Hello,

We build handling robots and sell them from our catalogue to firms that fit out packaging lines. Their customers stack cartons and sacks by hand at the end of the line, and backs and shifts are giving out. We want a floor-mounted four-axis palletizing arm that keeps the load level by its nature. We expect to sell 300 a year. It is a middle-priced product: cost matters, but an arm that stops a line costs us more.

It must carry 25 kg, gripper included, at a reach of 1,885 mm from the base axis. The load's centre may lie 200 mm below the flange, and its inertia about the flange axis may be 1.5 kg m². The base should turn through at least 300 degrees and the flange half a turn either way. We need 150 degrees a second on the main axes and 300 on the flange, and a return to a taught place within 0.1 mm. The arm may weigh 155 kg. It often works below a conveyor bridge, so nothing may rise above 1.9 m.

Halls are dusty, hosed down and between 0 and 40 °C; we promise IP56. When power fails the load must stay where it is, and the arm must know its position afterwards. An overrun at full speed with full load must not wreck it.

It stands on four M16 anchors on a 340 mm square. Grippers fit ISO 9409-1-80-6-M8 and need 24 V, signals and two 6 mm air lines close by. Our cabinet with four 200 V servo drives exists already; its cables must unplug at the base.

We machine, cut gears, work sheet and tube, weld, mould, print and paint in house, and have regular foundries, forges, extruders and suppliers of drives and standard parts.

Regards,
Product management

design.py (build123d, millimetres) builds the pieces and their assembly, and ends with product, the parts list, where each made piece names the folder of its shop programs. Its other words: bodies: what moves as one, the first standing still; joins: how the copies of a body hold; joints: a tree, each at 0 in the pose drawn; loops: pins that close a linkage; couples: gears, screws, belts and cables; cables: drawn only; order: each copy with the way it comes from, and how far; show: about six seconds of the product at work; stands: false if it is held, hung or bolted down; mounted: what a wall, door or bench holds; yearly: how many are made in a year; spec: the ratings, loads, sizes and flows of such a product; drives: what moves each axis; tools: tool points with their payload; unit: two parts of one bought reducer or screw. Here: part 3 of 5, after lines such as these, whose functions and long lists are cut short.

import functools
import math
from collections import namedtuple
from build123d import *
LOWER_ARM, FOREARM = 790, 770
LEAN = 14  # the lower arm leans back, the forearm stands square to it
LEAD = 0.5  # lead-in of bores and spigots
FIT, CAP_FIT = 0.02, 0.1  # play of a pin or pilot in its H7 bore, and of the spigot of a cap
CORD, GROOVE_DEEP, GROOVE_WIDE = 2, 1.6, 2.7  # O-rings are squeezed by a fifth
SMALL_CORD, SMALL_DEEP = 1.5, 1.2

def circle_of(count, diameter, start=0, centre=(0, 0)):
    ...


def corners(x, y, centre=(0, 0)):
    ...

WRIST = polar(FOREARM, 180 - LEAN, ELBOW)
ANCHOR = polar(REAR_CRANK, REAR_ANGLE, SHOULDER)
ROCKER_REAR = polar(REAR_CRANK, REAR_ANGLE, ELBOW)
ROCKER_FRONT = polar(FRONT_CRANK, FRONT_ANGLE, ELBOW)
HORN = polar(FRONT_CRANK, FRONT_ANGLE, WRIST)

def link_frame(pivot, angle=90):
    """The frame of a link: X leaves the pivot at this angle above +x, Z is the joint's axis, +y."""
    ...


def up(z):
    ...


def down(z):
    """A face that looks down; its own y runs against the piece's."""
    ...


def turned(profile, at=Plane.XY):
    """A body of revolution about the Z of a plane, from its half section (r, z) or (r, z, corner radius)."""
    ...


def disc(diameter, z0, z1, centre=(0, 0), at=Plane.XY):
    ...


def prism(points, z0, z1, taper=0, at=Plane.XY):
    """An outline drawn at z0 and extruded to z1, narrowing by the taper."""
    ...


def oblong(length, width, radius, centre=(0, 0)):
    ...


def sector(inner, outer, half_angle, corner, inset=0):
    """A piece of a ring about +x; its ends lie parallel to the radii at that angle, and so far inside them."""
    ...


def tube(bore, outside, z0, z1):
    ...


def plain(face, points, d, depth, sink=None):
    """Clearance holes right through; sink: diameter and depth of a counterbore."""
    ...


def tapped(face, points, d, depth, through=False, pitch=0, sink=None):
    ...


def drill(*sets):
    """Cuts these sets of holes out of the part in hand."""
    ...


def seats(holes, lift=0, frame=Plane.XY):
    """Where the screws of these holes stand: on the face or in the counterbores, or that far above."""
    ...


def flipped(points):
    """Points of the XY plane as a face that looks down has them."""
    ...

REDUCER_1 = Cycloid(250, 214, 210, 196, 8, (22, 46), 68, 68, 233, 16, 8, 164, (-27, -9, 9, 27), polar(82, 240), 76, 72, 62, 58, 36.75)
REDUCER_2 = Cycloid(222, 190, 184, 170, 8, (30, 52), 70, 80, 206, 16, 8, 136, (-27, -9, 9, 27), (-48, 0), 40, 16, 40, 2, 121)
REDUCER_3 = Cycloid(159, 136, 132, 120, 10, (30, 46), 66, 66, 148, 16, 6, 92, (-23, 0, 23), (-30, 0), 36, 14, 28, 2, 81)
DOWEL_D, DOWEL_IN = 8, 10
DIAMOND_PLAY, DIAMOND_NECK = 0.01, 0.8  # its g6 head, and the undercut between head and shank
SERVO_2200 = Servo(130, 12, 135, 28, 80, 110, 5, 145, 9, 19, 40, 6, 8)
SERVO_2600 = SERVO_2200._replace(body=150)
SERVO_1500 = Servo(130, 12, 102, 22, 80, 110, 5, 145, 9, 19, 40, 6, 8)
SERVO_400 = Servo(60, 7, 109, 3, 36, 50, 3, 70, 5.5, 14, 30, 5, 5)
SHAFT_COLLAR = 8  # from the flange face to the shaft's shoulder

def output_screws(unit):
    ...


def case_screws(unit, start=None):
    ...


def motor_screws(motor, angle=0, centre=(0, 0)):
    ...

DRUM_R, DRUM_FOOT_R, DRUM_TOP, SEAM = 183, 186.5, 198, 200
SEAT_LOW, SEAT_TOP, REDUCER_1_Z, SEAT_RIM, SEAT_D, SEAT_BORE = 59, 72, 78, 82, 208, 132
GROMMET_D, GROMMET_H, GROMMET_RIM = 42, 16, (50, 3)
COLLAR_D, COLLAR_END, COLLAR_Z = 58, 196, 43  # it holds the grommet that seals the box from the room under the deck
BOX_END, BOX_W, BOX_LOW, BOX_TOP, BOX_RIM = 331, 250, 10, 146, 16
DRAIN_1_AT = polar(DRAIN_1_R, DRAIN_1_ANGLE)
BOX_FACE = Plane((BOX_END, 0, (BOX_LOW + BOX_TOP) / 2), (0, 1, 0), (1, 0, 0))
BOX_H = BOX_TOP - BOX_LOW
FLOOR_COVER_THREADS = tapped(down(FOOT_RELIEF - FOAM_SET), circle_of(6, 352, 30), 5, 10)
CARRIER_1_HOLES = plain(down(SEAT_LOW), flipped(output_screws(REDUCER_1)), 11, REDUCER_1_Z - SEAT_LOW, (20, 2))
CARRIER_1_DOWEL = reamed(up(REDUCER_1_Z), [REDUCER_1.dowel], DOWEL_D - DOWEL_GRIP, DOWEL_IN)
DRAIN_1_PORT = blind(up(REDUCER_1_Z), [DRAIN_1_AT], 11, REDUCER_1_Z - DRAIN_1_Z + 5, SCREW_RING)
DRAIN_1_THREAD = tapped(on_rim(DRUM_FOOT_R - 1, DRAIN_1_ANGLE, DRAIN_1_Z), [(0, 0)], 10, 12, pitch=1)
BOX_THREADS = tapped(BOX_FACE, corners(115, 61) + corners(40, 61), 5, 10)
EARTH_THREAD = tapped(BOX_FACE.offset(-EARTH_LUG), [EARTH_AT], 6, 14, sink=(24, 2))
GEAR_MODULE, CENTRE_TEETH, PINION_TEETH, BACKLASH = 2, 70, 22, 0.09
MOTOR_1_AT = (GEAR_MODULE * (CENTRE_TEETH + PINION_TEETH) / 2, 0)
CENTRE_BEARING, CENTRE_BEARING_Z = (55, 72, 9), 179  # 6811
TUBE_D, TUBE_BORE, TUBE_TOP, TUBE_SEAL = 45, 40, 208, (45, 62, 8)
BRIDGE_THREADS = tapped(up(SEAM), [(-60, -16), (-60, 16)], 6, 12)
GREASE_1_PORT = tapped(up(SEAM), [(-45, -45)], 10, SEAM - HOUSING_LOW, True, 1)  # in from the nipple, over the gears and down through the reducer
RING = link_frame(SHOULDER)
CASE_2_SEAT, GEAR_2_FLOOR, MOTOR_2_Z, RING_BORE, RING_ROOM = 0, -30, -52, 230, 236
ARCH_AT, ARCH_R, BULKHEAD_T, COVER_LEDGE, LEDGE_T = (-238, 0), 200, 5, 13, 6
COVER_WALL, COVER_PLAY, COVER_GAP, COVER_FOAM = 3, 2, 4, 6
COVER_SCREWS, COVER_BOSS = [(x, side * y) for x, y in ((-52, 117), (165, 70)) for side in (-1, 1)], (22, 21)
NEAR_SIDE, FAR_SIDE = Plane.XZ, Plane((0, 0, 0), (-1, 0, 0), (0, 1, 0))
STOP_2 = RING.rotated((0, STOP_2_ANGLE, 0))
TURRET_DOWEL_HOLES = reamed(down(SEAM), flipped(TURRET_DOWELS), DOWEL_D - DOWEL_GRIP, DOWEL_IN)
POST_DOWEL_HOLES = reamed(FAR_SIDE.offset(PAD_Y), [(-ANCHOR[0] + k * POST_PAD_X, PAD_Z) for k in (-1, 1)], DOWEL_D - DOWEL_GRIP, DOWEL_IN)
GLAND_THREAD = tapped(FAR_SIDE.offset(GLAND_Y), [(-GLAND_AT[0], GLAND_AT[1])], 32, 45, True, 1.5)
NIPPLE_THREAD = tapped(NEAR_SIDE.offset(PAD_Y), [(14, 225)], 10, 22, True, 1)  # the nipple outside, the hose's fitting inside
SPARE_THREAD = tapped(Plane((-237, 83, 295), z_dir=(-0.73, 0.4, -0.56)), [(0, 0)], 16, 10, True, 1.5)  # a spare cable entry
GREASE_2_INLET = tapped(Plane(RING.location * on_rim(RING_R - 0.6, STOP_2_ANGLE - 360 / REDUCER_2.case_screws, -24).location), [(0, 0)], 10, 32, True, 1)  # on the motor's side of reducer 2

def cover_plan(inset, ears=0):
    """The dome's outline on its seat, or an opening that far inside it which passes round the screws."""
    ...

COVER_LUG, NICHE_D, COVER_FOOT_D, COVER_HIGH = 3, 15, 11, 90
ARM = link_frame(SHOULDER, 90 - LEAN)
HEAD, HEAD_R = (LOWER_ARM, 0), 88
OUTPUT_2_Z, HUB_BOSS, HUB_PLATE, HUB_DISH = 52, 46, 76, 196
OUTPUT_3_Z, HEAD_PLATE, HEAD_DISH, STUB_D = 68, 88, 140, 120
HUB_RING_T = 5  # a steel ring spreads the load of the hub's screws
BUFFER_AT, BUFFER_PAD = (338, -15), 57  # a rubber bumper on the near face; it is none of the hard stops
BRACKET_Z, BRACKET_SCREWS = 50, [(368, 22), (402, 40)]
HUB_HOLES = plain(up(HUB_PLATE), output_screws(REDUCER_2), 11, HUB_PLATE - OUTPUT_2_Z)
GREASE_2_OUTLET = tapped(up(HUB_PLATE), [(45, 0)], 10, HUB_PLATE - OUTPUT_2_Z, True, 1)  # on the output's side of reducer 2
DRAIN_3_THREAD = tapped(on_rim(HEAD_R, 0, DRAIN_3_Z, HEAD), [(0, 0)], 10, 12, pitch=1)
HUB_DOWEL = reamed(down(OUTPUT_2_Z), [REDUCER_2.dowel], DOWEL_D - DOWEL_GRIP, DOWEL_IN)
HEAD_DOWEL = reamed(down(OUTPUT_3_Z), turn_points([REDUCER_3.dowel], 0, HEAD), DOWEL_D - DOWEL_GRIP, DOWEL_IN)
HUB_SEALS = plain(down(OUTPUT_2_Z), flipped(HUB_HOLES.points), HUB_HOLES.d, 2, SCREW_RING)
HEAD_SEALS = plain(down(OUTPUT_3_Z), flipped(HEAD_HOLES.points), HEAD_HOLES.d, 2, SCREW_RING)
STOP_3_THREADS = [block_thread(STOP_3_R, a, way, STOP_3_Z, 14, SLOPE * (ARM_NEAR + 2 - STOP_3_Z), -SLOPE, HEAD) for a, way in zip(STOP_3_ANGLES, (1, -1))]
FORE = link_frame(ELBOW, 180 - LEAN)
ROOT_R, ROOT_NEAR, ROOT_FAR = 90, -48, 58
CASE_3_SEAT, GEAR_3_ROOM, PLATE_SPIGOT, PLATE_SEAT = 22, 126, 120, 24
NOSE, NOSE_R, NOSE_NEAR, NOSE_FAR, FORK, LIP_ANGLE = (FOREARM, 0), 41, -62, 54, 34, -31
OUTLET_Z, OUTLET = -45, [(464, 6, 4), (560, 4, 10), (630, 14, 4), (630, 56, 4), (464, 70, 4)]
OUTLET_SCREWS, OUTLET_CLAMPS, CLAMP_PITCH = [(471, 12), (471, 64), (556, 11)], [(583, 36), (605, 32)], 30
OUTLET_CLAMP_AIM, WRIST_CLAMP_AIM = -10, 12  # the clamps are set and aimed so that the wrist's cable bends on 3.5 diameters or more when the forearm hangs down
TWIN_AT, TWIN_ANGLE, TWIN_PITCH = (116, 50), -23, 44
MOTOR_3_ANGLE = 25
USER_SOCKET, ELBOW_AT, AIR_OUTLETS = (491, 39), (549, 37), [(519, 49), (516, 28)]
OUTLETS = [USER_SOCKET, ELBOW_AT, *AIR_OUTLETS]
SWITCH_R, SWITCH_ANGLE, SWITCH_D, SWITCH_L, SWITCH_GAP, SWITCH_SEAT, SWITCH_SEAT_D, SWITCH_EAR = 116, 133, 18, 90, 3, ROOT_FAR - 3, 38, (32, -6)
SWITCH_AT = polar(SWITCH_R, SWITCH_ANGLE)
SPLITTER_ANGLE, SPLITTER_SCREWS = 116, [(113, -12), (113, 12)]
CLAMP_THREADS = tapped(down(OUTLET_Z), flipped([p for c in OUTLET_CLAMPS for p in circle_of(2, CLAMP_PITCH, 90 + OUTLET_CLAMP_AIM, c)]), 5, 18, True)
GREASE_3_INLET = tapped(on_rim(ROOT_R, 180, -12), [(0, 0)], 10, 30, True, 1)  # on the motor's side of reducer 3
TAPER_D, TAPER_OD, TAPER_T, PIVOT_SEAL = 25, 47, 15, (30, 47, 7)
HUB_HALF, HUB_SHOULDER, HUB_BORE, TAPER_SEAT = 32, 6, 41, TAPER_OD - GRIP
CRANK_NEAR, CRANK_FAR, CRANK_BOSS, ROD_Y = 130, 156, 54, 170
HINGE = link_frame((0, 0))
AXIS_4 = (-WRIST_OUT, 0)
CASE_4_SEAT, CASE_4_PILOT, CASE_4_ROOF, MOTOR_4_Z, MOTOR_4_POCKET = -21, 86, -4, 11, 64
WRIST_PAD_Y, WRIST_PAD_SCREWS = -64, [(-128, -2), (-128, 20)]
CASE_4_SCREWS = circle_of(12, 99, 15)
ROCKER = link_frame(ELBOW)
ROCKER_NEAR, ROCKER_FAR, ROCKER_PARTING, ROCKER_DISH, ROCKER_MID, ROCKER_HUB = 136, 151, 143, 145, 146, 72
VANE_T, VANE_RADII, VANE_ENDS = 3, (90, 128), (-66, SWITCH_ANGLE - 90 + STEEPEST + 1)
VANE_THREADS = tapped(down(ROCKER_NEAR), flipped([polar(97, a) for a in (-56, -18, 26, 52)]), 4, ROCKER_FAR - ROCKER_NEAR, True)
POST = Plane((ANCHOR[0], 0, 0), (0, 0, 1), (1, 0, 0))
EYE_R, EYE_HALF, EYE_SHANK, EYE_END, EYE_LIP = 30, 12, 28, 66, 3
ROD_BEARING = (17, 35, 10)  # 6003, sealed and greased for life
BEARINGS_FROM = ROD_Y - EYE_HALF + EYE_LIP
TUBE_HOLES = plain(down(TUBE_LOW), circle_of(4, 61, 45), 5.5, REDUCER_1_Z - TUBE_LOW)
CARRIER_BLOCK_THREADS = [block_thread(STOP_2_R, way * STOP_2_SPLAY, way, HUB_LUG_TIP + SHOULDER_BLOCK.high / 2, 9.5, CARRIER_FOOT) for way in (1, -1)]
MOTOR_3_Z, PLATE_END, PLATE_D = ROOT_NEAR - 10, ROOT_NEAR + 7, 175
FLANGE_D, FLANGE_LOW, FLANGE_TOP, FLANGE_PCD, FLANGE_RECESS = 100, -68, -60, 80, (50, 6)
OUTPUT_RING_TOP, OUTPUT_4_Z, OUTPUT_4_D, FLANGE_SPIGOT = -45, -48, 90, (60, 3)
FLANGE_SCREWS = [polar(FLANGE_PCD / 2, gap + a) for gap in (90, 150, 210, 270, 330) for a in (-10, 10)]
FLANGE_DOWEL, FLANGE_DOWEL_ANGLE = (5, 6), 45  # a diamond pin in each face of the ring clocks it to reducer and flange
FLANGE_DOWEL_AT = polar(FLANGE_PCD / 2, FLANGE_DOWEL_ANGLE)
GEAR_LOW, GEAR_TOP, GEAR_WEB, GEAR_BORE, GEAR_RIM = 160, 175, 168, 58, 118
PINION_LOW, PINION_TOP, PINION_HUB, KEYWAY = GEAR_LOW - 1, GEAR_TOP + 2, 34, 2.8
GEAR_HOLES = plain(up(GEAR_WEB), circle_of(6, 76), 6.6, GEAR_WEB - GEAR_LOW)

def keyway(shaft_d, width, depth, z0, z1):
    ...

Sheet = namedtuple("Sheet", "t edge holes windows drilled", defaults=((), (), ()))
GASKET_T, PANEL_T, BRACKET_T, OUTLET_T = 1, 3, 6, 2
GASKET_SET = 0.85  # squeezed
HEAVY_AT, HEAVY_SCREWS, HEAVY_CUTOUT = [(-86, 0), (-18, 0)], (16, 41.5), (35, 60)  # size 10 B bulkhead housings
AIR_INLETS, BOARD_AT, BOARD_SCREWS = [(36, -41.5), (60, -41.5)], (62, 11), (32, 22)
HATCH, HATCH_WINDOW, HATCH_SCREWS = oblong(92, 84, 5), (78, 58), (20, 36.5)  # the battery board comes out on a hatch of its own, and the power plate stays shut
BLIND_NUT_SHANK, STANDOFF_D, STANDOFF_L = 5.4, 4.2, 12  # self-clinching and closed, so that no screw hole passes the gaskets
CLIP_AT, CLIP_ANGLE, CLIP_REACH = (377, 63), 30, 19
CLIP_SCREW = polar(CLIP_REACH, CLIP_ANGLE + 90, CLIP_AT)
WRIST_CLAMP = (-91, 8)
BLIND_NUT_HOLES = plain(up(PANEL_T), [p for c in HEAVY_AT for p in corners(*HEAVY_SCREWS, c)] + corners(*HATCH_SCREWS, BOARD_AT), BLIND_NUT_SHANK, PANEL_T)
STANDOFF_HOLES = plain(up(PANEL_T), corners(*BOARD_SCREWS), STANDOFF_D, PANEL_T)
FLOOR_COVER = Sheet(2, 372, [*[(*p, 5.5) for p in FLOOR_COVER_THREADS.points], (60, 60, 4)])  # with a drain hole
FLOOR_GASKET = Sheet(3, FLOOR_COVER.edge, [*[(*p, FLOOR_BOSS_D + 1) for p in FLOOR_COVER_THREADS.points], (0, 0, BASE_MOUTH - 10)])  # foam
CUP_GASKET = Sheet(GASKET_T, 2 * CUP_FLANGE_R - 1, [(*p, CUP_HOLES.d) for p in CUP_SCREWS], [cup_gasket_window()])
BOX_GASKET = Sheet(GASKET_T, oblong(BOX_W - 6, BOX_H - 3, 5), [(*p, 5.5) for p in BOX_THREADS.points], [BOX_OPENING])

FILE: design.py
CONNECTOR_PLATE = Sheet(PANEL_T, oblong(BOX_W - 3, BOX_H - 3, 5), [(*p, 5.5) for p in BOX_THREADS.points] + [(*p, 14.2) for p in AIR_INLETS],
                        [*[oblong(*HEAVY_CUTOUT, 2, c) for c in HEAVY_AT], oblong(*HATCH_WINDOW, 2, BOARD_AT)], [BLIND_NUT_HOLES])
BATTERY_HATCH = Sheet(PANEL_T, HATCH, [(*p, 4.5) for p in corners(*HATCH_SCREWS)], (), [STANDOFF_HOLES])
HATCH_GASKET = Sheet(GASKET_T, HATCH, BATTERY_HATCH.holes, [oblong(*HATCH_WINDOW, 2)])
HUB_RING = Sheet(HUB_RING_T, REDUCER_2.output_d - 8, [*[(*p, HUB_HOLES.d) for p in HUB_HOLES.points], (0, 0, 110)])
OUTLET_PLATE = Sheet(OUTLET_T, OUTLET, [(*p, 4.5) for p in OUTLET_SCREWS] + [(*p, 5.5) for p in flipped(CLAMP_THREADS.points)] + [(*p, 14.2) for p in AIR_OUTLETS] + [(*USER_SOCKET, 22.2), (*ELBOW_AT, 20.2)])
CONDUIT_BRACKET = Sheet(BRACKET_T, [(358, 8, 6), (408, 30, 6), (436, 84, 5), (356, 92, 6)], [(*p, 6.6) for p in BRACKET_SCREWS], (), [tapped(up(BRACKET_T), [CLIP_SCREW], 6, BRACKET_T, True)])
WRIST_BRACKET = Sheet(BRACKET_T, [(-140, -15, 4), (-86, -15, 4), (-77, 26, 4), (-82, 33, 4), (-140, 33, 4)], [], (),
                      [plain(up(BRACKET_T), WRIST_PAD_SCREWS, 5.5, BRACKET_T), tapped(up(BRACKET_T), circle_of(2, CLAMP_PITCH, 90 - WRIST_CLAMP_AIM, WRIST_CLAMP), 5, BRACKET_T, True)])
COVER_SEAL = Sheet(COVER_FOAM, cover_plan(0), [(*p, COVER_FOOT_D + 0.5) for p in COVER_SCREWS], [cover_plan(COVER_LEDGE - 1, COVER_BOSS[0] - 1)])  # closed-cell foam
VANE = Sheet(VANE_T, Rot(0, 0, sum(VANE_ENDS) / 2) * sector(*VANE_RADII, (VANE_ENDS[1] - VANE_ENDS[0]) / 2, 2), [(*p, 4.5) for p in flipped(VANE_THREADS.points)])


def sheet_blank(sheet):
    with BuildPart() as blank:
        add(disc(sheet.edge, 0, sheet.t) if isinstance(sheet.edge, int) else prism(sheet.edge, 0, sheet.t))
        for cut in [disc(d, 0, sheet.t, (x, y)) for x, y, d in sheet.holes] + [prism(w, 0, sheet.t) for w in sheet.windows]:
            add(cut, mode=Mode.SUBTRACT)
        for holes in sheet.drilled:
            drill(holes)
    return blank.part


def make_floor_cover():
    return sheet_blank(FLOOR_COVER)


def make_floor_gasket():
    return sheet_blank(FLOOR_GASKET)


def make_cup_gasket():
    return sheet_blank(CUP_GASKET)


def make_box_gasket():
    return sheet_blank(BOX_GASKET)


def make_connector_plate():
    return sheet_blank(CONNECTOR_PLATE)


def make_outlet_plate():
    return sheet_blank(OUTLET_PLATE)


def make_conduit_bracket():
    return sheet_blank(CONDUIT_BRACKET)


def make_wrist_bracket():
    return sheet_blank(WRIST_BRACKET)


def make_battery_hatch():
    return sheet_blank(BATTERY_HATCH)


def make_hatch_gasket():
    return sheet_blank(HATCH_GASKET)


def make_hub_ring():
    return sheet_blank(HUB_RING)


def make_cover_seal():
    return sheet_blank(COVER_SEAL)


def make_switch_vane():
    return sheet_blank(VANE)


# Angle that carries the harness splitter over the elbow motor: X is radial, the foot lies on z = 0
ANGLE_T, ANGLE_R, ANGLE_IN, ANGLE_OUT, ANGLE_W, ANGLE_L, ANGLE_CORNER = 3, 3, 93, 123, 44, 100, 5
ANGLE_SCREWS = [(0, 32), (0, 91)]  # (y, z) on the leg
ANGLE_HOLES = plain(up(ANGLE_T), SPLITTER_SCREWS, 6.6, ANGLE_T)
LEG_HOLES = plain(Plane.YZ.offset(ANGLE_IN + ANGLE_T), ANGLE_SCREWS, 5.5, ANGLE_T)


def make_elbow_bracket():
    with BuildPart() as bracket:
        add(prism([(ANGLE_OUT, 0), (ANGLE_OUT, ANGLE_T), (ANGLE_IN + ANGLE_T, ANGLE_T, ANGLE_R), (ANGLE_IN + ANGLE_T, ANGLE_L), (ANGLE_IN, ANGLE_L), (ANGLE_IN, 0, ANGLE_R + ANGLE_T)],
                  -ANGLE_W / 2, ANGLE_W / 2, at=Plane.XZ))
        fillet(bracket.edges().filter_by(Axis.Z).group_by(Axis.X)[-1] + bracket.edges().filter_by(Axis.X).group_by(Axis.Z)[-1], ANGLE_CORNER)
        drill(ANGLE_HOLES, LEG_HOLES)
    return bracket.part


# Bridge that holds the harness over the mouth of the tube and turns it with the turret: the foot lies on z = 0
BRIDGE_FOOT, BRIDGE_RISER, BRIDGE_END, BRIDGE_W, BRIDGE_H = -70, -42, 26, 56, 60
BRIDGE_HOLES = plain(up(ANGLE_T), BRIDGE_THREADS.points, 6.6, ANGLE_T)


def make_harness_bridge():
    back, bend = BRIDGE_RISER - ANGLE_T, ANGLE_R + ANGLE_T
    with BuildPart() as bridge:
        add(prism([(BRIDGE_FOOT, 0), (BRIDGE_RISER, 0, bend), (BRIDGE_RISER, BRIDGE_H - ANGLE_T, ANGLE_R), (BRIDGE_END, BRIDGE_H - ANGLE_T), (BRIDGE_END, BRIDGE_H), (back, BRIDGE_H, bend),
                   (back, ANGLE_T, ANGLE_R), (BRIDGE_FOOT, ANGLE_T)], -BRIDGE_W / 2, BRIDGE_W / 2, at=Plane.XZ))
        ends = bridge.edges().filter_by(Axis.Z).group_by(Axis.X)
        fillet(ends[0] + ends[-1], ANGLE_CORNER)
        drill(BRIDGE_HOLES, plain(up(BRIDGE_H), [(0, 0)], GROMMET_D, ANGLE_T))
    return bridge.part


# Board that keeps the encoders' turn counts alive
BOARD, BOARD_T, BOARD_PLUG = (74, 54), 1.6, (-16, -17)
HOLDER_Y, HOLDER_PEGS = 8, (23.25, 6)  # AA cell holder


def make_battery_board():
    with BuildPart() as board:
        add(prism(corners(BOARD[0] / 2, BOARD[1] / 2), 0, BOARD_T))
        drill(plain(up(BOARD_T), corners(*BOARD_SCREWS), 3.2, BOARD_T), plain(up(BOARD_T), corners(*HOLDER_PEGS, (0, HOLDER_Y))[1::2], 2.65, BOARD_T))
    return board.part


# ---- Bought: fasteners
CAP_HEADS = {3: (5.5, 2.5), 4: (7, 3), 5: (8.5, 4), 6: (10, 5), 8: (13, 6), 10: (16, 8)}  # ISO 4762: head, key
BUTTON_HEADS = {4: (7.6, 2.2, 2.5), 8: (14, 4.4, 5)}  # ISO 7380: head, height, key
LOW_HEADS = {5: (9, 1.5, 3, 2)}  # ultra-low heads, which keep the floor cover's screws above the feet: head, height, key, its depth


def hexagon(flats, z0, z1):
    return prism(circle_of(6, flats / math.cos(math.pi / 6)), z0, z1)


@functools.cache
def make_cap_screw(d, length):
    head, key = CAP_HEADS[d]
    with BuildPart() as screw:
        add(turned([(0, -length), (d / 2 - LEAD, -length), (d / 2, LEAD - length), (d / 2, 0), (head / 2, 0), (head / 2, 0.9 * d), (0.45 * head, d), (0, d)]))
        add(hexagon(key, 0.45 * d, d), mode=Mode.SUBTRACT)
    return screw.part


@functools.cache
def make_button_screw(d, length):
    head, height, key = BUTTON_HEADS[d]
    with BuildPart() as screw:
        add(turned([(0, -length), (d / 2 - LEAD, -length), (d / 2, LEAD - length), (d / 2, 0), (head / 2, 0), (head / 2, 0.15 * height), (0.42 * head, 0.55 * height), (0.24 * head, height), (0, height)]))
        add(hexagon(key, 0.4 * height, height), mode=Mode.SUBTRACT)
    return screw.part


@functools.cache
def make_low_head_screw(d, length):
    head, height, key, deep = LOW_HEADS[d]
    with BuildPart() as screw:
        add(turned([(0, -length), (d / 2 - LEAD, -length), (d / 2, LEAD - length), (d / 2, 0), (head / 2, 0), (head / 2, height - LEAD), (head / 2 - LEAD, height), (0, height)]))
        add(hexagon(key, height - deep, height), mode=Mode.SUBTRACT)
    return screw.part


@functools.cache
def make_washer(bore, outside, thickness):
    with BuildPart() as washer:
        add(tube(bore, outside, 0, thickness))
    return washer.part


def make_dowel(d, length):
    with BuildPart() as dowel:
        add(turned([(0, 0), (0.4 * d, 0), (d / 2, 0.1 * d), (d / 2, length - 0.1 * d), (0.4 * d, length), (0, length)]))
    return dowel.part


def make_diamond_pin(d, half):
    """The lower half is its round shank; the head above is relieved along X."""
    r, land, lead, neck = (d - DIAMOND_PLAY) / 2, d / 8, d / 10, half + DIAMOND_NECK
    with BuildPart() as pin:
        add(turned([(0, 0), (d / 2 - lead, 0), (d / 2, lead), (d / 2, half), (r - lead, half), (r - lead, neck), (r, neck), (r, 2 * half - lead), (r - lead, 2 * half), (0, 2 * half)]))
        with BuildSketch(up(half)):
            Circle(d)
            Polygon((3 * land, 0), (land, r), (-land, r), (-3 * land, 0), (-land, -r), (land, -r), align=None, mode=Mode.SUBTRACT)
        extrude(amount=half, mode=Mode.SUBTRACT)
    return pin.part


def make_nut(d, flats, height):
    with BuildPart() as nut:
        add(hexagon(flats, 0, height))
        add(turned([(d / 2, 0), (flats / 2, 0), (0.6 * flats, 0.08 * flats), (0.6 * flats, height - 0.08 * flats), (flats / 2, height), (d / 2, height)]), mode=Mode.INTERSECT)
    return nut.part


def make_set_screw(d, length):
    with BuildPart() as screw:
        add(turned([(0, -length), (0.4 * d, -length), (d / 2, 0.1 * d - length), (d / 2, 0), (0, 0)]))
        add(hexagon(d / 2, -0.4 * d, 0), mode=Mode.SUBTRACT)
    return screw.part


def make_lock_nut():
    """ISO 7040 M5"""
    with BuildPart() as nut:
        add(make_nut(5, 8, 4.7))
        add(turned([(2.5, 4.7), (3.75, 4.7), (3.2, 6.2), (2.5, 6.2)]))
    return nut.part


STANDOFF_THREAD, BLIND_NUT_GRIP, BLIND_NUT_THREAD = 5, 1.4, 7.5


def make_standoff():
    """z = 0 is flush with the plate's outer face; the hexagon that sinks into the plate is left off"""
    with BuildPart() as standoff:
        add(turned([(0, 0), (STANDOFF_D / 2, 0), (STANDOFF_D / 2, STANDOFF_L), (1.5, STANDOFF_L), (1.5, STANDOFF_L - STANDOFF_THREAD), (0, STANDOFF_L - STANDOFF_THREAD)]))
    return standoff.part


def make_blind_nut():
    """z = 0 is the plate's inner face; the clinching ring is left off"""
    shank, floor = BLIND_NUT_SHANK / 2, BLIND_NUT_THREAD - BLIND_NUT_GRIP
    with BuildPart() as nut:
        add(turned([(2, -BLIND_NUT_GRIP), (shank, -BLIND_NUT_GRIP), (shank, 0), (4, 0), (4, 2.3), (shank, 2.3), (shank, 9, 0.8), (0, 9), (0, floor), (2, floor)]))
    return nut.part


TERMINAL_T, TERMINAL_END = 0.8, (21.5, 0, 2)


def make_ring_terminal():
    with BuildPart() as terminal:
        add(tube(6.4, 12, 0, TERMINAL_T))
        add(prism(corners(3.5, 1.7, (8.5, 0)), 0, TERMINAL_T))
        add(disc(4.9, 11, TERMINAL_END[0], TERMINAL_END[1:], Plane.YZ))
    return terminal.part


def make_key(width, length):
    with BuildPart() as key:
        with BuildSketch():
            SlotOverall(length, width)
        extrude(amount=width)
    return key.part


def make_taper_plug(d, key, length):
    with BuildPart() as plug:
        add(turned([(0, -length), (d / 2 - 0.7, -length), (d / 2, 0.7 - length), (d / 2, 0), (0, 0)]))
        add(hexagon(key, -4, 0), mode=Mode.SUBTRACT)
    return plug.part


def make_grease_nipple():
    with BuildPart() as nipple:
        add(turned([(0, -5.5), (4.4, -5.5), (5, -4.9), (5, 1), (2.4, 4), (2.4, 6), (3.25, 7.5), (3.25, 8.5), (2, 10.5), (0, 10.5)]))
        add(Rot(0, 0, 30) * hexagon(11, 0, 3))
        add(disc(2, -6, 9), mode=Mode.SUBTRACT)
    return nipple.part

# ---- Bought: bearings and seals
def make_ball_bearing_ring(size, outer):
    bore, outside, width = size
    land, rim = (bore + 0.32 * (outside - bore)) / 2, (outside - 0.22 * (outside - bore)) / 2
    with BuildPart() as ring:
        add(turned([(land + 0.05, 0.3), (rim, 0.3), (rim, 0), (outside / 2, 0, 0.3), (outside / 2, width, 0.3), (rim, width), (rim, width - 0.3), (land + 0.05, width - 0.3)] if outer else
                   [(bore / 2, 0, 0.3), (land, 0), (land, width), (bore / 2, width, 0.3)]))
    return ring.part


TAPER_CUP, TAPER_ROLLERS, TAPER_ANGLE, TAPER_LEAN, TAPER_APEX, TAPER_REACH = 11.5, 19, 16, 14, -65.17, 74.43  # 32005


def make_taper_outer_ring():
    slope = math.tan(math.radians(TAPER_ANGLE))
    with BuildPart() as ring:
        add(turned([(0.04 - TAPER_APEX * slope, 0), (TAPER_OD / 2, 0, 0.6), (TAPER_OD / 2, TAPER_CUP), (0.04 + (TAPER_CUP - TAPER_APEX) * slope, TAPER_CUP)]))
    return ring.part


def make_taper_inner_ring():
    half = math.radians(TAPER_ANGLE - TAPER_LEAN)
    slope, long, low, high = math.tan(math.radians(TAPER_LEAN) - half), 0.68 * TAPER_T, 0.13 * TAPER_T, 0.81 * TAPER_T
    small, large = ((z - TAPER_APEX) * slope + 0.05 for z in (low, high))
    with BuildPart() as ring:
        add(turned([(TAPER_D / 2, 0), (small + 0.6, 0), (small + 0.6, low), (small, low), (large, high), (large + 1.8, high), (large + 1.8, TAPER_T), (TAPER_D / 2, TAPER_T, 0.6)]))
        with Locations(*[Rot(0, 0, 360 * k / TAPER_ROLLERS) * Pos(0, 0, TAPER_APEX) * Rot(0, TAPER_LEAN, 0) * Pos(0, 0, TAPER_REACH) for k in range(TAPER_ROLLERS)]):
            Cone((TAPER_REACH - long / 2) * math.tan(half), (TAPER_REACH + long / 2) * math.tan(half), long)
    return ring.part


def make_shaft_seal(d, outside, width):
    r, room = d / 2, (outside - d) / 2
    case = [(0.93, 0), (1, 0.1), (1, 0.9), (0.93, 1), (0.76, 1), (0.72, 0.95), (0.72, 0.28)]
    lip = [(0.3, 0.28), (0.25, 0.42), (0.3, 0.56), (0.3, 0.76), (0.36, 0.8), (0.36, 0.88), (0.3, 0.95), (0.23, 0.95), (0, 0.72), (0.205, 0.28), (0.22, 0)]
    with BuildPart() as seal:
        add(turned([(r + a * room, b * width) for a, b in case] + [(r + a * width, b * width) for a, b in lip]))
    return seal.part


O_RINGS = {"Motor": (116, CORD), "Wrist motor": (53, CORD), "Turret output": (182, CORD), "Output": (158, CORD), "Elbow output": (110, CORD),
           "Turret case": (216, CORD), "Case": (192, CORD), "Elbow case": (137, CORD), "Wrist case": (88, CORD),
           "Plate": (PLATE_SPIGOT, CORD), "Spigot": (TAPER_OD, CORD), "Screw": (11, SMALL_CORD), "Coupling": (14, SMALL_CORD)}  # bore and cord


def make_o_ring(name):
    bore, cord = O_RINGS[name]
    with BuildPart() as ring:
        Torus((bore + cord) / 2, cord / 2)
    return ring.part


def o_groove(name, face, way):
    middle = sum(O_RINGS[name])
    return tube(middle - GROOVE_WIDE, middle + GROOVE_WIDE, face - way, face + way * GROOVE_DEEP)


# ---- Bought: cycloidal reducers; pins, lobes and teeth are not drawn
CARRIER_T, RACE_W, PLANET_T, GRUB_AT = 22, 9, 9, 12
REDUCER_RINGS = {REDUCER_1: ("Turret case", "Turret output"), REDUCER_2: ("Case", "Output"), REDUCER_3: ("Elbow case", "Elbow output")}


def cycloid_levels(unit):
    """The room of the discs between the carrier's two flanges, and the case's inner radius."""
    return CARRIER_T, unit.length - (18 if unit.bore > 60 else 20), unit.output_d / 2 + 0.5


def cycloid_cranks(unit):
    return circle_of(3, 2 * unit.crank)


def cycloid_posts(unit):
    return circle_of(3, unit.output_d / 2 + unit.bore / 2 - 4, 60)


def make_cycloid_case(unit):
    low, high, inner = cycloid_levels(unit)
    pilot, end = (unit.pilot_d - FIT) / 2, unit.pilot_end
    with BuildPart() as case:
        add(turned([(inner, unit.nose), (unit.nose_d / 2 - 1, unit.nose), (unit.nose_d / 2, unit.nose + 1), (unit.nose_d / 2, unit.flange[0]), (unit.flange_d / 2, unit.flange[0]), (unit.flange_d / 2, unit.flange[1]),
                    (pilot, unit.flange[1]), (pilot, end - 1), (pilot - 1, end), (inner, end)]))
        add(o_groove(REDUCER_RINGS[unit][0], unit.flange[1], -1), mode=Mode.SUBTRACT)
        drill(plain(up(unit.flange[1]), case_screws(unit), 1.1 * unit.case_m, unit.flange[1] - unit.flange[0]))
    return case.part


def make_cycloid_bearing(unit):
    inner = cycloid_levels(unit)[2]
    with BuildPart() as bearing:
        add(tube(2 * (inner - RACE_W), 2 * inner, 0, 9))
    return bearing.part


def make_cycloid_disc(unit):
    low, high, inner = cycloid_levels(unit)
    with BuildPart() as wheel:
        add(tube(unit.bore - 8, 2 * inner - 1, 0, (high - low) / 2 - 1))
        add([disc(16, -1, 30, p) for p in cycloid_cranks(unit)] + [disc(unit.output_d / 8 + 4, -1, 30, p) for p in cycloid_posts(unit)], mode=Mode.SUBTRACT)
    return wheel.part


def make_cycloid_carrier(unit):
    low, high, inner = cycloid_levels(unit)
    r, race, bore, planet = (unit.output_d - FIT) / 2, inner - RACE_W - 0.05, unit.bore / 2, 2 * unit.crank - unit.sun - 0.4
    mouth = TUBE_D / 2 if unit is REDUCER_1 else bore
    pocket = (unit.planet_z - 3, unit.planet_z + PLANET_T + 1)
    with BuildPart() as carrier:
        add(turned([(mouth, 0), (r - LEAD, 0), (r, LEAD), (r, low - 9.5), (race, low - 9.5), (race, low), (bore, low), (bore, 14), (mouth - 0.01 * (mouth == bore), 14)]))
        add(turned([(bore, high), (race, high), (race, high + 9.5), (r, high + 9.5), (r, unit.length), (bore, unit.length)]))
        add([disc(planet + 2, pocket[0], pocket[1] + 0.5, p) for p in cycloid_cranks(unit)], mode=Mode.SUBTRACT)
        add([disc(unit.output_d / 8, low - 1, high + 1, p) for p in cycloid_posts(unit)])
        add([disc(16, min(unit.planet_z, low - 4), max(unit.planet_z + PLANET_T, high + 4), p) for p in cycloid_cranks(unit)])
        add([disc(planet, unit.planet_z, unit.planet_z + PLANET_T, p) for p in cycloid_cranks(unit)])
        add(o_groove(REDUCER_RINGS[unit][1], 0, 1), mode=Mode.SUBTRACT)
        add([*[disc(10, 0, 19, p) for p in output_screws(unit)], disc(DOWEL_D, 0, DOWEL_IN + 1, unit.dowel)], mode=Mode.SUBTRACT)
        if unit is REDUCER_1:
            add([o_groove("Spigot", 0, 1), disc(6, 0, low, DRAIN_1_AT), *[disc(5, 0, 12, p) for p in TUBE_HOLES.points]], mode=Mode.SUBTRACT)
    return carrier.part


def make_centre_shaft():
    """The hollow input shaft of reducer 1, with the flange for the centre gear."""
    top, r, journal, step = GEAR_LOW - REDUCER_1_Z, (GEAR_BORE - FIT) / 2, (CENTRE_BEARING[0] - FIT) / 2, CENTRE_BEARING_Z - REDUCER_1_Z
    end = step + CENTRE_BEARING[2] - 1
    with BuildPart() as shaft:
        add(turned([(24, 16), (REDUCER_1.bore / 2 - 0.05, 16), (REDUCER_1.bore / 2 - 0.05, CARRIER_T), (31, CARRIER_T), (31, REDUCER_1.planet_z - 1), (REDUCER_1.sun / 2, REDUCER_1.planet_z - 1), (REDUCER_1.sun / 2, top - 12),
                    (45, top - 12), (45, top), (r, top), (r, step), (journal, step), (journal, end - LEAD), (journal - LEAD, end), (24, end)]))
        add([disc(6, top - 10, top, p) for p in GEAR_HOLES.points], mode=Mode.SUBTRACT)
    return shaft.part


def make_input_gear(unit, motor_z):
    """Sold with the reducer and bored for the motor's shaft; motor_z is the motor's flange face."""
    end, shaft = motor_z - SHAFT_COLLAR, SERVO_2200
    floor = motor_z - shaft.shaft_l - 2
    with BuildPart() as gear:
        add(turned([(0, unit.planet_z - 1), (unit.sun / 2, unit.planet_z - 1), (unit.sun / 2, unit.planet_z + 14), (unit.sun / 2 + 2, unit.planet_z + 16), (unit.sun / 2 + 2, floor - 10), (16, floor - 4), (16, end),
                    (shaft.shaft_d / 2 + LEAD, end), (shaft.shaft_d / 2, end - LEAD), (shaft.shaft_d / 2, floor), (0, floor)]))
        add([keyway(shaft.shaft_d, shaft.key, KEYWAY, floor, end), disc(6, -17, -5, (0, end - GRUB_AT), Plane.YZ)], mode=Mode.SUBTRACT)
    return gear.part


# ---- Bought: size 25 strain wave unit, packed with grease when it is fitted, in the wrist's heights
CASE_4_LOW, FLEXSPLINE_D, WAVE_HUB_LOW = -40, 63, MOTOR_4_Z - SERVO_400.shaft_l - 1


def make_wave_case():
    r = (CASE_4_PILOT - FIT) / 2
    with BuildPart() as case:
        add(turned([(OUTPUT_4_D / 2 + 0.05, CASE_4_LOW), (53, CASE_4_LOW), (53.5, CASE_4_LOW + LEAD), (53.5, CASE_4_SEAT), (r, CASE_4_SEAT), (r, CASE_4_ROOF - 2.5), (r - LEAD, CASE_4_ROOF - 2), (FLEXSPLINE_D / 2 + 0.3, CASE_4_ROOF - 2),
                    (FLEXSPLINE_D / 2 + 0.3, -18), (38, -18), (38, -28), (OUTPUT_4_D / 2 + 0.05, -28)]))
        add(o_groove("Wrist case", CASE_4_SEAT, -1), mode=Mode.SUBTRACT)
        drill(plain(up(CASE_4_SEAT), CASE_4_SCREWS, 4.5, CASE_4_SEAT - CASE_4_LOW))
    return case.part


def make_wave_output():
    r, cup = (OUTPUT_4_D - FIT) / 2, FLEXSPLINE_D / 2
    with BuildPart() as output:
        add(turned([(0, OUTPUT_4_Z), (r - LEAD, OUTPUT_4_Z), (r, OUTPUT_4_Z + LEAD), (r, -28.1), (cup + 2, -28.1), (cup + 2, -38), (cup, -38), (cup, CASE_4_ROOF - 2), (cup - 1, CASE_4_ROOF - 2), (cup - 1, -38), (0, -38)]))
        add([*[disc(5, OUTPUT_4_Z, OUTPUT_4_Z + 12, p) for p in FLANGE_SCREWS], disc(FLANGE_DOWEL[0], OUTPUT_4_Z, OUTPUT_4_Z + 7, FLANGE_DOWEL_AT)], mode=Mode.SUBTRACT)
    return output.part


def make_wave_generator():
    r, end = SERVO_400.shaft_d / 2, MOTOR_4_Z - SHAFT_COLLAR
    with BuildPart() as generator:
        add(turned([(r, WAVE_HUB_LOW), (13, WAVE_HUB_LOW), (13, -16), (FLEXSPLINE_D / 2 - 1.1, -16), (FLEXSPLINE_D / 2 - 1.1, -7), (13, -7), (13, end), (r + LEAD, end), (r, end - LEAD)]))
        add(keyway(SERVO_400.shaft_d, SERVO_400.key, 2.3, WAVE_HUB_LOW - 1, end), mode=Mode.SUBTRACT)
    return generator.part


# ---- Bought: servo motors with shaft seal, brake and absolute encoder
def servo_levels(motor):
    """Where the stator begins and ends, where the brake ends, and the radius of the air gap."""
    return 0.2 * motor.body, 0.6 * motor.body, 0.82 * motor.body, 0.26 * motor.frame


def servo_outline(motor, inset, grooved):
    with BuildSketch() as section:
        Rectangle(motor.frame - 2 * inset, motor.frame - 2 * inset)
        Circle((0.66 if motor.frame < 100 else 0.635) * motor.frame - inset, mode=Mode.INTERSECT)
        if grooved:
            with Locations(*motor_screws(motor)):
                Circle(motor.hole, mode=Mode.SUBTRACT)
            with Locations(*circle_of(4, motor.pcd + 1.2 * motor.hole, 45)):
                Circle(motor.hole * 1.1, mode=Mode.SUBTRACT)
    return section.sketch.faces().sort_by(SortBy.AREA)[-1]


def servo_sockets(motor):
    """Power and encoder socket on the -x side: across, along, diameter."""
    return [(-14, 0.6 * motor.body + 12, 22), (14, motor.body - 9, 16)] if motor.frame > 100 else [(-9, motor.body - 26, 12), (9, motor.body - 10, 10)]


def servo_side(motor):
    return motor.frame / 2 - (3 if motor.frame > 100 else 0)


def make_servo_bell(motor):
    """The front end shield with flange and pilot."""
    first, _, _, gap = servo_levels(motor)
    pilot = (motor.pilot_d - FIT) / 2
    with BuildPart() as bell:
        add(prism(servo_outline(motor, 0, False), 0, motor.flange_t))
        add(prism(servo_outline(motor, motor.frame / 2 - servo_side(motor), True), motor.flange_t, first))
        add(turned([(0, 1), (pilot, 1), (pilot, LEAD - motor.pilot_h), (pilot - LEAD, -motor.pilot_h), (0, -motor.pilot_h)]))
        add([disc(motor.shaft_d + 6.2, -10, first), disc(2.6 * motor.shaft_d, 2, first), disc(0.8 * motor.frame, first - 6, first)], mode=Mode.SUBTRACT)
        add(o_groove("Wrist motor" if motor is SERVO_400 else "Motor", 0, 1), mode=Mode.SUBTRACT)
        drill(plain(up(motor.flange_t), motor_screws(motor), motor.hole, motor.flange_t))
    return bell.part


def make_servo_stator(motor):
    first, last, _, gap = servo_levels(motor)
    inset = motor.frame / 2 - servo_side(motor)
    with BuildPart() as stator:
        add(prism(servo_outline(motor, inset + (2 if inset else 0), True), first, last))
        if inset:  # ribs beside the corners
            add([Rot(0, 0, a) * prism(corners(2, 1.5, (servo_side(motor) - 2, y)), first, last) for a in (0, 90, 180, 270) for y in (-37, -30, 30, 37)])
        add(tube(2 * gap + 6, 0.76 * motor.frame, first - 5, last + 3))  # winding heads
        add(disc(2 * gap + 1, 0, motor.body), mode=Mode.SUBTRACT)
    return stator.part


def make_servo_back(motor):
    """The rear housing over brake and encoder, with its cap."""
    _, last, brake, gap = servo_levels(motor)
    side, top = servo_side(motor), motor.body + motor.cap
    with BuildPart() as back:
        add(prism(servo_outline(motor, motor.frame / 2 - side, True), last, motor.body))
        add(prism(corners(side + 1, side + 1), motor.body - 3, motor.body + 1, 35).fuse(prism(corners(side + 1, side + 1), 0, motor.body - 3)), mode=Mode.INTERSECT)
        add(turned([(0, motor.body - 1), (motor.cap_d / 2 + 1, motor.body - 1), (motor.cap_d / 2, top, motor.cap / 4), (0, top)]))
        if motor.frame > 100:  # the cap's cable duct and the screws of the rear cover
            add(prism(oblong(44, side - 3, 4, (0, (side - 3) / 2)), motor.body - 1, top - 2, 2))
            add([turned([(0, -1), (3.8, -1), (3.8, 2.5, 1.5), (0, 2.5)], up(motor.body) * Pos(*p)).cut(Pos(*p) * hexagon(2.5, motor.body + 1, top)) for p in corners(30, side - 10)])
        add([disc(0.8 * motor.frame, last, brake), disc(2 * motor.shaft_d, last, brake + 8), disc(0.5 * motor.frame, brake + 8, top - 3)], mode=Mode.SUBTRACT)
    return back.part


def make_servo_bearing(motor, size):
    with BuildPart() as bearing:
        add(tube(motor.shaft_d + 6.1, size * motor.shaft_d, 0, 8))
    return bearing.part


def make_servo_brake(motor):
    _, last, brake, _ = servo_levels(motor)
    with BuildPart() as coil:
        add(tube(motor.shaft_d + 8, 0.76 * motor.frame, last + 11, brake))
    return coil.part


def make_servo_encoder(motor):
    low = servo_levels(motor)[2] + 8
    with BuildPart() as encoder:
        add(tube(9, 0.5 * motor.frame, low, low + 0.12 * motor.frame))
    return encoder.part


def key_place(motor):
    length = 28 if motor.key == 6 else 16
    return Plane((motor.shaft_d / 2 - (3.5 if motor.key == 6 else 3), 0, 2 + length / 2 - motor.shaft_l), (0, 0, 1), (1, 0, 0)).location, length


def make_servo_rotor(motor):
    """Shaft, magnet stack and brake disc."""
    first, last, brake, gap = servo_levels(motor)
    r, journal, (place, length) = motor.shaft_d / 2, motor.shaft_d / 2 + 3, key_place(motor)
    with BuildPart() as rotor:
        add(turned([(0, -motor.shaft_l), (r - LEAD, -motor.shaft_l), (r, LEAD - motor.shaft_l), (r, -SHAFT_COLLAR), (journal, -SHAFT_COLLAR), (journal, 10.1), (journal + 3, 10.1), (journal + 3, first + 1), (gap, first + 1), (gap, last - 1),
                    (journal, last - 1), (journal, last + 6), (0.34 * motor.frame, last + 6), (0.34 * motor.frame, last + 10.5), (journal, last + 10.5), (journal, brake + 7.5), (4, brake + 7.5), (4, brake + 14), (0, brake + 14)]))
        add(place * make_key(motor.key, length), mode=Mode.SUBTRACT)
        add(disc(motor.end_m, -motor.shaft_l, 2 * motor.end_m - motor.shaft_l), mode=Mode.SUBTRACT)
    return rotor.part


def make_angled_plug(d):
    """A keyed plug that swivels on its socket; the cable leaves along +x, 1.7 d from the socket's axis."""
    with BuildPart() as plug:
        add(turned([(0, 0), (d / 2 - 1, 0), (d / 2 - 1, 0.2 * d), (d / 2, 0.2 * d), (d / 2, 1.15 * d, 0.3 * d), (0, 1.15 * d)]))
        add(turned([(0, 0), (0.42 * d, 0), (0.42 * d, 0.7 * d), (d / 2, 0.7 * d), (d / 2, 1.2 * d), (0.4 * d, 1.25 * d), (0.34 * d, 1.7 * d), (0, 1.7 * d)], Plane.YZ * Pos(0, 0.62 * d)))
    return plug.part


# ---- Bought: harness parts
CONDUIT_D, SLEEVE_CABLE_D = 28, 13
# Where each line lies in the bundle, and its diameter
LANES = {"power 1": (6.5, -9.5, 11), "encoder 1": (13.5, -1.5, 6), "power 2": (-6.5, -9.5, 11), "encoder 2": (-13.5, -1.5, 6), "power trunk": (0, 11.5, 12), "signal trunk": (0, 0, 9),
         "air 1": (11, 7.5, 6), "air 2": (-11, 7.5, 6)}


def make_harness_grommet():
    """z = 0 is the face of its seat."""
    r, (rim, thick) = GROMMET_D / 2 + 0.9, GROMMET_RIM
    with BuildPart() as grommet:
        add(turned([(0, -GROMMET_H), (r - 1.2, -GROMMET_H), (r, 2 - GROMMET_H), (r, 0), (rim / 2, 0), (rim / 2, thick), (0, thick)]))
        add([disc(d, -GROMMET_H, thick, (x, y)) for x, y, d in LANES.values()], mode=Mode.SUBTRACT)
    return grommet.part


def make_heavy_connector(columns, rows, pin):
    """Size 10 B bulkhead housing with its pin insert."""
    with BuildPart() as housing:
        add(prism(oblong(43, 93, 4), GASKET_SET, 4))
        add(prism(oblong(43, 73, 5), 4, 29))
        add(prism(oblong(33, 57, 2), -14, 2))
        add([disc(6, -27, 27, (y, 14), Plane.YZ) for y in (-29, 29)])
        add(prism(oblong(35, 62, 3), 14, 29), mode=Mode.SUBTRACT)
        with Locations((0, 0, 19.5)), GridLocations(27 / columns, 48 / rows, columns, rows):
            Cylinder(pin / 2, 11)
        drill(plain(up(4), corners(*HEAVY_SCREWS), 4.5, 4))
    return housing.part


def make_heavy_gasket():
    return sheet_blank(Sheet(GASKET_T, oblong(43, 93, 4), [(*p, 4.5) for p in corners(*HEAVY_SCREWS)], [oblong(*HEAVY_CUTOUT, 2)]))


def make_heavy_lever():
    hook = [(23, 8, 3), (39, 8, 3), (55, 24, 6), (46, 40, 8), (30, 47, 6), (18, 45, 2), (18, 39, 2), (30, 40, 3), (35, 33, 3), (33, 24, 3), (23, 20, 3)]
    with BuildPart() as lever:
        add([prism(hook, x, x + 4, at=Plane.YZ) for x in (-26.5, 22.5)])
        add(disc(5, -24, 24, (48.5, 24), Plane.YZ))
        add(disc(6, -30, 30, (29, 14), Plane.YZ), mode=Mode.SUBTRACT)
    return lever.part


def make_bulkhead(thread, outside, height, bore):
    """A round socket or an air coupling that a nut holds in a plate; z = 0 is the plate's outer face."""
    with BuildPart() as socket:
        add(turned([(bore / 2, -13), (thread / 2 - LEAD, -13), (thread / 2, LEAD - 13), (thread / 2, 0), (outside / 2, 0), (outside / 2, 4), (thread / 2, 5), (thread / 2, height), (bore / 2, height)]))
        if thread > 20:
            add([disc(bore, -13, height - 6)] + [disc(1.5, 0, height - 1, p) for p in circle_of(8, 10)])
    return socket.part


def make_air_coupling():
    with BuildPart() as coupling:
        add(make_bulkhead(14, 20, 12, 6.2))
        add(tube(14, 17.8, -1, SMALL_DEEP), mode=Mode.SUBTRACT)
    return coupling.part


def make_conduit_elbow():
    """Its two shells snap together round the sleeve; their seam is left off"""
    bore, bend = SLEEVE_CABLE_D + 1, 8
    with BuildPart() as elbow:
        add(turned([(0, -13), (9.5, -13), (10, -12.5), (10, 0), (13, 0), (13, 4), (11, 4), (11, 26, 6), (0, 26)]))
        add(turned([(0, 0), (10, 0), (10, 14), (11.5, 14), (11.5, 24), (0, 24)], Plane.YZ * Pos(0, 15)))
        with BuildLine(Plane.XZ) as way:
            FilletPolyline((0, -14), (0, 15), (25, 15), radius=bend)
        with BuildSketch(up(-14)):
            Circle(bore / 2)
        sweep(path=way.wire(), mode=Mode.SUBTRACT)
    return elbow.part


def make_conduit_fitting():
    with BuildPart() as fitting:
        add(turned([(0, -13), (15, -13), (16, -12), (16, 0), (19, 0), (19, 28), (17, 32), (0, 32)]))
        add(hexagon(40, 0, 9))
        add([disc(27, -14, 10), disc(CONDUIT_D + 0.5, 10, 33)], mode=Mode.SUBTRACT)
    return fitting.part


def make_level_switch():
    """z = 0 is the sensing face; the cable leaves the other end."""
    r = SWITCH_D / 2
    with BuildPart() as switch:
        add(turned([(0, -SWITCH_L), (r - 1, -SWITCH_L), (r, 1 - SWITCH_L), (r, -6), (r - 0.8, -6), (r - 0.8, 0, 0.5), (0, 0)]))
    return switch.part


CLAMP_H, CLAMP_W, CLAMP_COVER = 28, 14, 2


def make_clamp_body(pitch):
    bores = (0,) if pitch == CLAMP_PITCH else (-7.5, 7.5)
    with BuildPart() as body:
        add(prism(oblong(CLAMP_W, pitch + 12, 3), 0, CLAMP_H))
        add([disc(SLEEVE_CABLE_D + 0.2, -10, 10, (y, 15), Plane.YZ) for y in bores] + [disc(5.5, 0, CLAMP_H, p) for p in circle_of(2, pitch, 90)], mode=Mode.SUBTRACT)
    return body.part


def make_clamp_cover(pitch):
    with BuildPart() as cover:
        add(prism(oblong(CLAMP_W, pitch + 12, 3), CLAMP_H, CLAMP_H + CLAMP_COVER))
        add([disc(5.5, 0, 40, p) for p in circle_of(2, pitch, 90)], mode=Mode.SUBTRACT)
    return cover.part


def make_splitter():
    """Moulded breakout of the harness, in the frame of the elbow bracket."""
    foot = ANGLE_IN + ANGLE_T
    with BuildPart() as splitter:
        add(prism(oblong(24, 74, 5, (0, 61)), foot, foot + 4, at=Plane.YZ))
        add(prism(oblong(36, 46, 10, (foot + 18, 61.5)), -16, 16, at=Plane.XZ))
        drill(plain(Plane.YZ.offset(foot + 4), ANGLE_SCREWS, 5.5, 4))
    return splitter.part


CLIP_T, CLIP_W, CLIP_LINER, CLIP_END = 1, 15, 1.8, 26.5
CLIP_HEIGHT = CONDUIT_D / 2 + CLIP_LINER + CLIP_T


def make_p_clip():
    outer = CLIP_HEIGHT
    with BuildPart() as clip:
        add(disc(2 * outer, -CLIP_W / 2, CLIP_W / 2, (0, outer), Plane.XZ))
        add(prism(corners(CLIP_END / 2, CLIP_W / 2, (CLIP_END / 2, 0)), 0, 2.2))
        add([disc(CONDUIT_D, -10, 10, (0, outer), Plane.XZ), disc(6.4, -1, 3, (CLIP_REACH, 0)), disc(11, 2.2, 40, (CLIP_REACH, 0))], mode=Mode.SUBTRACT)
    return clip.part


BUFFER_D, BUFFER_H = 40, 30


def make_buffer_foot():
    with BuildPart() as foot:
        add(turned([(0, -13), (3, -13), (4, -12), (4, 0), (BUFFER_D / 2 - 0.3, 0), (BUFFER_D / 2 - 0.3, 2), (0, 2)]))
    return foot.part


def make_buffer_rubber():
    with BuildPart() as rubber:
        add(turned([(0, 2), (BUFFER_D / 2, 2), (BUFFER_D / 2, BUFFER_H, 3), (0, BUFFER_H)]))
    return rubber.part


# ---- Places
def placed(piece, places):
    return [place * piece for place in places]


def spin(angle):
    return Rot(0, 0, angle)


def facing_near(z):
    """On a link's face that looks to the near side."""
    return down(z).location


ON_RING, ON_ARM, ON_FORE, ON_ROCKER, ON_POST = (frame.location for frame in (RING, ARM, FORE, ROCKER, POST))
ON_HEAD, ON_NOSE, ON_WRIST = ON_ARM * Pos(*HEAD), ON_FORE * Pos(*NOSE), Pos(WRIST[0], 0, WRIST[1])
ON_AXIS_4, ON_HINGE = ON_WRIST * Pos(*AXIS_4), ON_WRIST * HINGE.location
PANEL_IN = BOX_FACE.offset(GASKET_SET).location
PANEL_OUT = PANEL_IN * Pos(0, 0, PANEL_T)
ON_HATCH = PANEL_OUT * Pos(*BOARD_AT, GASKET_SET)
ON_BOARD = ON_HATCH * facing_near(PANEL_T - STANDOFF_L)
ON_CUP = ON_RING * Pos(0, 0, -GASKET_SET)
GROMMETS = [Plane((COLLAR_END, 0, COLLAR_Z), (0, 1, 0), (1, 0, 0)).location, Pos(0, 0, SEAM + BRIDGE_H)]
ON_EARTH = seats(EARTH_THREAD)[0] * spin(170)
HEAVIES = [PANEL_OUT * Pos(*p) for p in HEAVY_AT]

CARRIERS = [Pos(0, 0, REDUCER_1_Z), ON_ARM * facing_near(OUTPUT_2_Z), ON_HEAD * facing_near(OUTPUT_3_Z)]
CASES = [CARRIERS[0], ON_RING * facing_near(OUTPUT_2_Z), ON_FORE * facing_near(OUTPUT_3_Z)]
MOTORS = [Pos(*MOTOR_1_AT, SEAM) * spin(90), ON_RING * facing_near(MOTOR_2_Z), ON_FORE * spin(MOTOR_3_ANGLE) * facing_near(MOTOR_3_Z), ON_AXIS_4 * Pos(0, 0, MOTOR_4_Z) * spin(90)]
SERVOS = [SERVO_2200, SERVO_2600, SERVO_1500, SERVO_400]
ON_PINION = Pos(*MOTOR_1_AT) * spin(180 / PINION_TEETH)
ROTORS = [ON_PINION * Pos(0, 0, SEAM), MOTORS[1], MOTORS[2], ON_AXIS_4 * Pos(0, 0, MOTOR_4_Z)]
INPUT_GEARS = [rotor * Pos(0, 0, face - output) for rotor, face, output in ((ROTORS[1], MOTOR_2_Z, OUTPUT_2_Z), (ROTORS[2], MOTOR_3_Z, OUTPUT_3_Z))]
PLUG_WAYS = [(0, 1, 0), (0, 0, -1), (0, -1, 0), (0, 0, -1)]  # where each motor's cables leave


def plug_place(axis, socket):
    across, along, _ = servo_sockets(SERVOS[axis])[socket]
    return MOTORS[axis] * Plane((-servo_side(SERVOS[axis]), across, along), PLUG_WAYS[axis], (-1, 0, 0)).location


def main_bearings(k, unit):
    low, high, _ = cycloid_levels(unit)
    return [CASES[k] * Pos(0, 0, z) for z in (low - 9, high)]


def cycloid_discs(k, unit):
    low, high, _ = cycloid_levels(unit)
    return [CARRIERS[k] * Pos(0, 0, z + 0.5) for z in (low, (low + high) / 2)]


def front_bearing(axis):
    return MOTORS[axis] * Pos(0, 0, 2)


def rear_bearing(axis):
    return MOTORS[axis] * Pos(0, 0, servo_levels(SERVOS[axis])[2])


REAR_ROD, FRONT_ROD = link_frame(ANCHOR, 90 - LEAN).location, link_frame(ROCKER_FRONT, 180 - LEAN).location
ROD_ENDS = [REAR_ROD, REAR_ROD * Pos(LOWER_ARM, 0) * spin(180), FRONT_ROD, FRONT_ROD * Pos(FOREARM, 0) * spin(180)]
PINS = [link_frame(pivot).location for pivot in (ANCHOR, ROCKER_REAR, ROCKER_FRONT, HORN)]
ALONG_ROD = Pos(0, 0, ROD_Y) * Rot(0, 90, 0)
ROD_RINGS = [pin * Pos(0, 0, BEARINGS_FROM + k * ROD_BEARING[2]) for pin in PINS for k in (0, 1)]
EYE_CAPS = [end * Pos(0, 0, ROD_Y + EYE_HALF) for end in ROD_ENDS]
ROCKER_HUB_AT = ON_ROCKER * Pos(0, 0, ROCKER_MID)
TAPER_HUBS = [ROCKER_HUB_AT, ON_HINGE]
TAPERS = [hub * side for hub in TAPER_HUBS for side in (facing_near(-HUB_SHOULDER), Pos(0, 0, HUB_SHOULDER))]
PIVOT_SEALS = [ROCKER_HUB_AT * Pos(0, 0, LEAD - HUB_HALF), ON_HINGE * Pos(0, 0, LEAD - HUB_HALF), ON_HINGE * facing_near(HUB_HALF - LEAD)]
ON_CARRIER = STOP_2.location
SHOULDER_BLOCKS = [ON_CARRIER * holes.face.location for holes in CARRIER_BLOCK_THREADS]
ELBOW_BLOCKS = [ON_ARM * holes.face.location for holes in STOP_3_THREADS]
ON_SWITCH = ON_FORE * Pos(*SWITCH_AT, ROCKER_NEAR - VANE_T - SWITCH_GAP)
SCREW_RINGS = [*seats(HUB_SEALS, SMALL_DEEP / 2, ARM), *seats(HEAD_SEALS, SMALL_DEEP / 2, ARM), *seats(DRAIN_1_PORT, SMALL_DEEP / 2)]

OUTLET_FACE = OUTLET_Z - OUTLET_T
ON_ANGLE = ON_FORE * spin(SPLITTER_ANGLE) * facing_near(ROOT_NEAR)
ON_WRIST_BRACKET = ON_WRIST * NEAR_SIDE.offset(-WRIST_PAD_Y).location
CLAMPS = [*[ON_FORE * Pos(*p) * spin(OUTLET_CLAMP_AIM) * facing_near(OUTLET_FACE) for p in OUTLET_CLAMPS], ON_WRIST_BRACKET * Pos(*WRIST_CLAMP, BRACKET_T) * spin(-WRIST_CLAMP_AIM)]
ON_TWIN = ON_FORE * Pos(*TWIN_AT) * spin(TWIN_ANGLE) * facing_near(ROOT_NEAR)
ON_CLIP = ON_ARM * Pos(*CLIP_AT) * spin(CLIP_ANGLE + 90) * facing_near(BRACKET_Z - BRACKET_T)
ON_BUFFER = ON_ARM * Pos(*BUFFER_AT) * facing_near(BUFFER_PAD)
ON_USER, ON_ELBOW_FITTING, *AIR_AT_OUTLET = (ON_FORE * Pos(*p) * facing_near(OUTLET_FACE) for p in OUTLETS)
AIR_AT_BASE = [PANEL_OUT * Pos(*p) for p in AIR_INLETS]
ON_GLAND, ON_NIPPLE, ON_SPARE = (seats(holes)[0] for holes in (GLAND_THREAD, NIPPLE_THREAD, SPARE_THREAD))
HOSE_ENDS = [seats(GREASE_1_PORT)[0], ON_NIPPLE * facing_near(-NIPPLE_THREAD.depth)]
GREASE_PLUGS = [*seats(DRAIN_1_THREAD), *seats(GREASE_2_INLET), *seats(GREASE_2_OUTLET, 0, ARM), *seats(DRAIN_3_THREAD, 0, ARM), *seats(GREASE_3_INLET, 0, FORE)]


def diamond_seat(holes, partner, frame=Plane.XY):
    """Where the diamond pin stands in the last of these holes; its relief looks at the dowel or spigot that it works with."""
    x, y = holes.points[-1]
    return seats(holes, -DOWEL_IN, frame)[-1] * spin(math.degrees(math.atan2(partner[1] - y, partner[0] - x)))


DOWEL_PAIRS = (TURRET_DOWEL_HOLES, POST_DOWEL_HOLES)
DOWELS = [seats(holes, -DOWEL_IN)[0] for holes in DOWEL_PAIRS]
DIAMOND_PINS = [*[diamond_seat(holes, holes.points[0]) for holes in DOWEL_PAIRS], diamond_seat(CARRIER_1_DOWEL, (0, 0)), diamond_seat(HUB_DOWEL, (0, 0), ARM), diamond_seat(HEAD_DOWEL, HEAD, ARM)]

FLANGE_DOWELS = [ON_AXIS_4 * Pos(*FLANGE_DOWEL_AT) * spin(FLANGE_DOWEL_ANGLE) * face.offset(-FLANGE_DOWEL[1]).location for face in (up(OUTPUT_4_Z), down(FLANGE_TOP))]


def behind(place, thickness):
    """Where the nut of a bulkhead part stands."""
    return place * facing_near(-thickness)


def at_each(place, holes, lift=0):
    return [place * s for s in seats(holes, lift)]


def round_about(place, points, z):
    return [place * Pos(*p, z) for p in points]


def motor_seats(axis):
    return round_about(MOTORS[axis], motor_screws(SERVOS[axis]), SERVOS[axis].flange_t)


def clamp_seats(place, pitch):
    return round_about(place, circle_of(2, pitch, 90), CLAMP_H + CLAMP_COVER)


WASHER_T, POST_WASHER_T, PENNY_T, PINION_WASHER_T, STUB_WASHER_T, WAVE_WASHER_T, TUBE_WASHER_T = 1.6, 2, 2, 4, 4, 3, 1
# Every set of screws: its size, the body that carries it, and where its heads bear
# Those of reducers, motors, stops and pivots are class 12.9; all but those of the cover and the board go in with thread locker, which the joins leave out
SCREWS = {
    "carrier 1": ("Screw M10x30", "base", seats(CARRIER_1_HOLES)),
    "tube": ("Screw M5x16", "base", seats(TUBE_HOLES, TUBE_WASHER_T)),
    "floor cover": ("Low head screw M5x10", "base", seats(FLOOR_COVER_THREADS, FLOOR_COVER.t)),
    "panel": ("Screw M5x12", "base", seats(BOX_THREADS, GASKET_SET + PANEL_T)),
    "heavy": ("Screw M4x12", "base", at_each(PANEL_IN, BLIND_NUT_HOLES, 4)[:8]),
    "hatch": ("Screw M4x12", "base", round_about(ON_HATCH, corners(*HATCH_SCREWS), PANEL_T)),
    "earth": ("Screw M6x12", "base", seats(EARTH_THREAD, TERMINAL_T + WASHER_T)),
    "board": ("Screw M3x6", "base", round_about(ON_BOARD, corners(*BOARD_SCREWS), BOARD_T)),
    "centre gear": ("Screw M6x16", "centre gear", seats(GEAR_HOLES)),
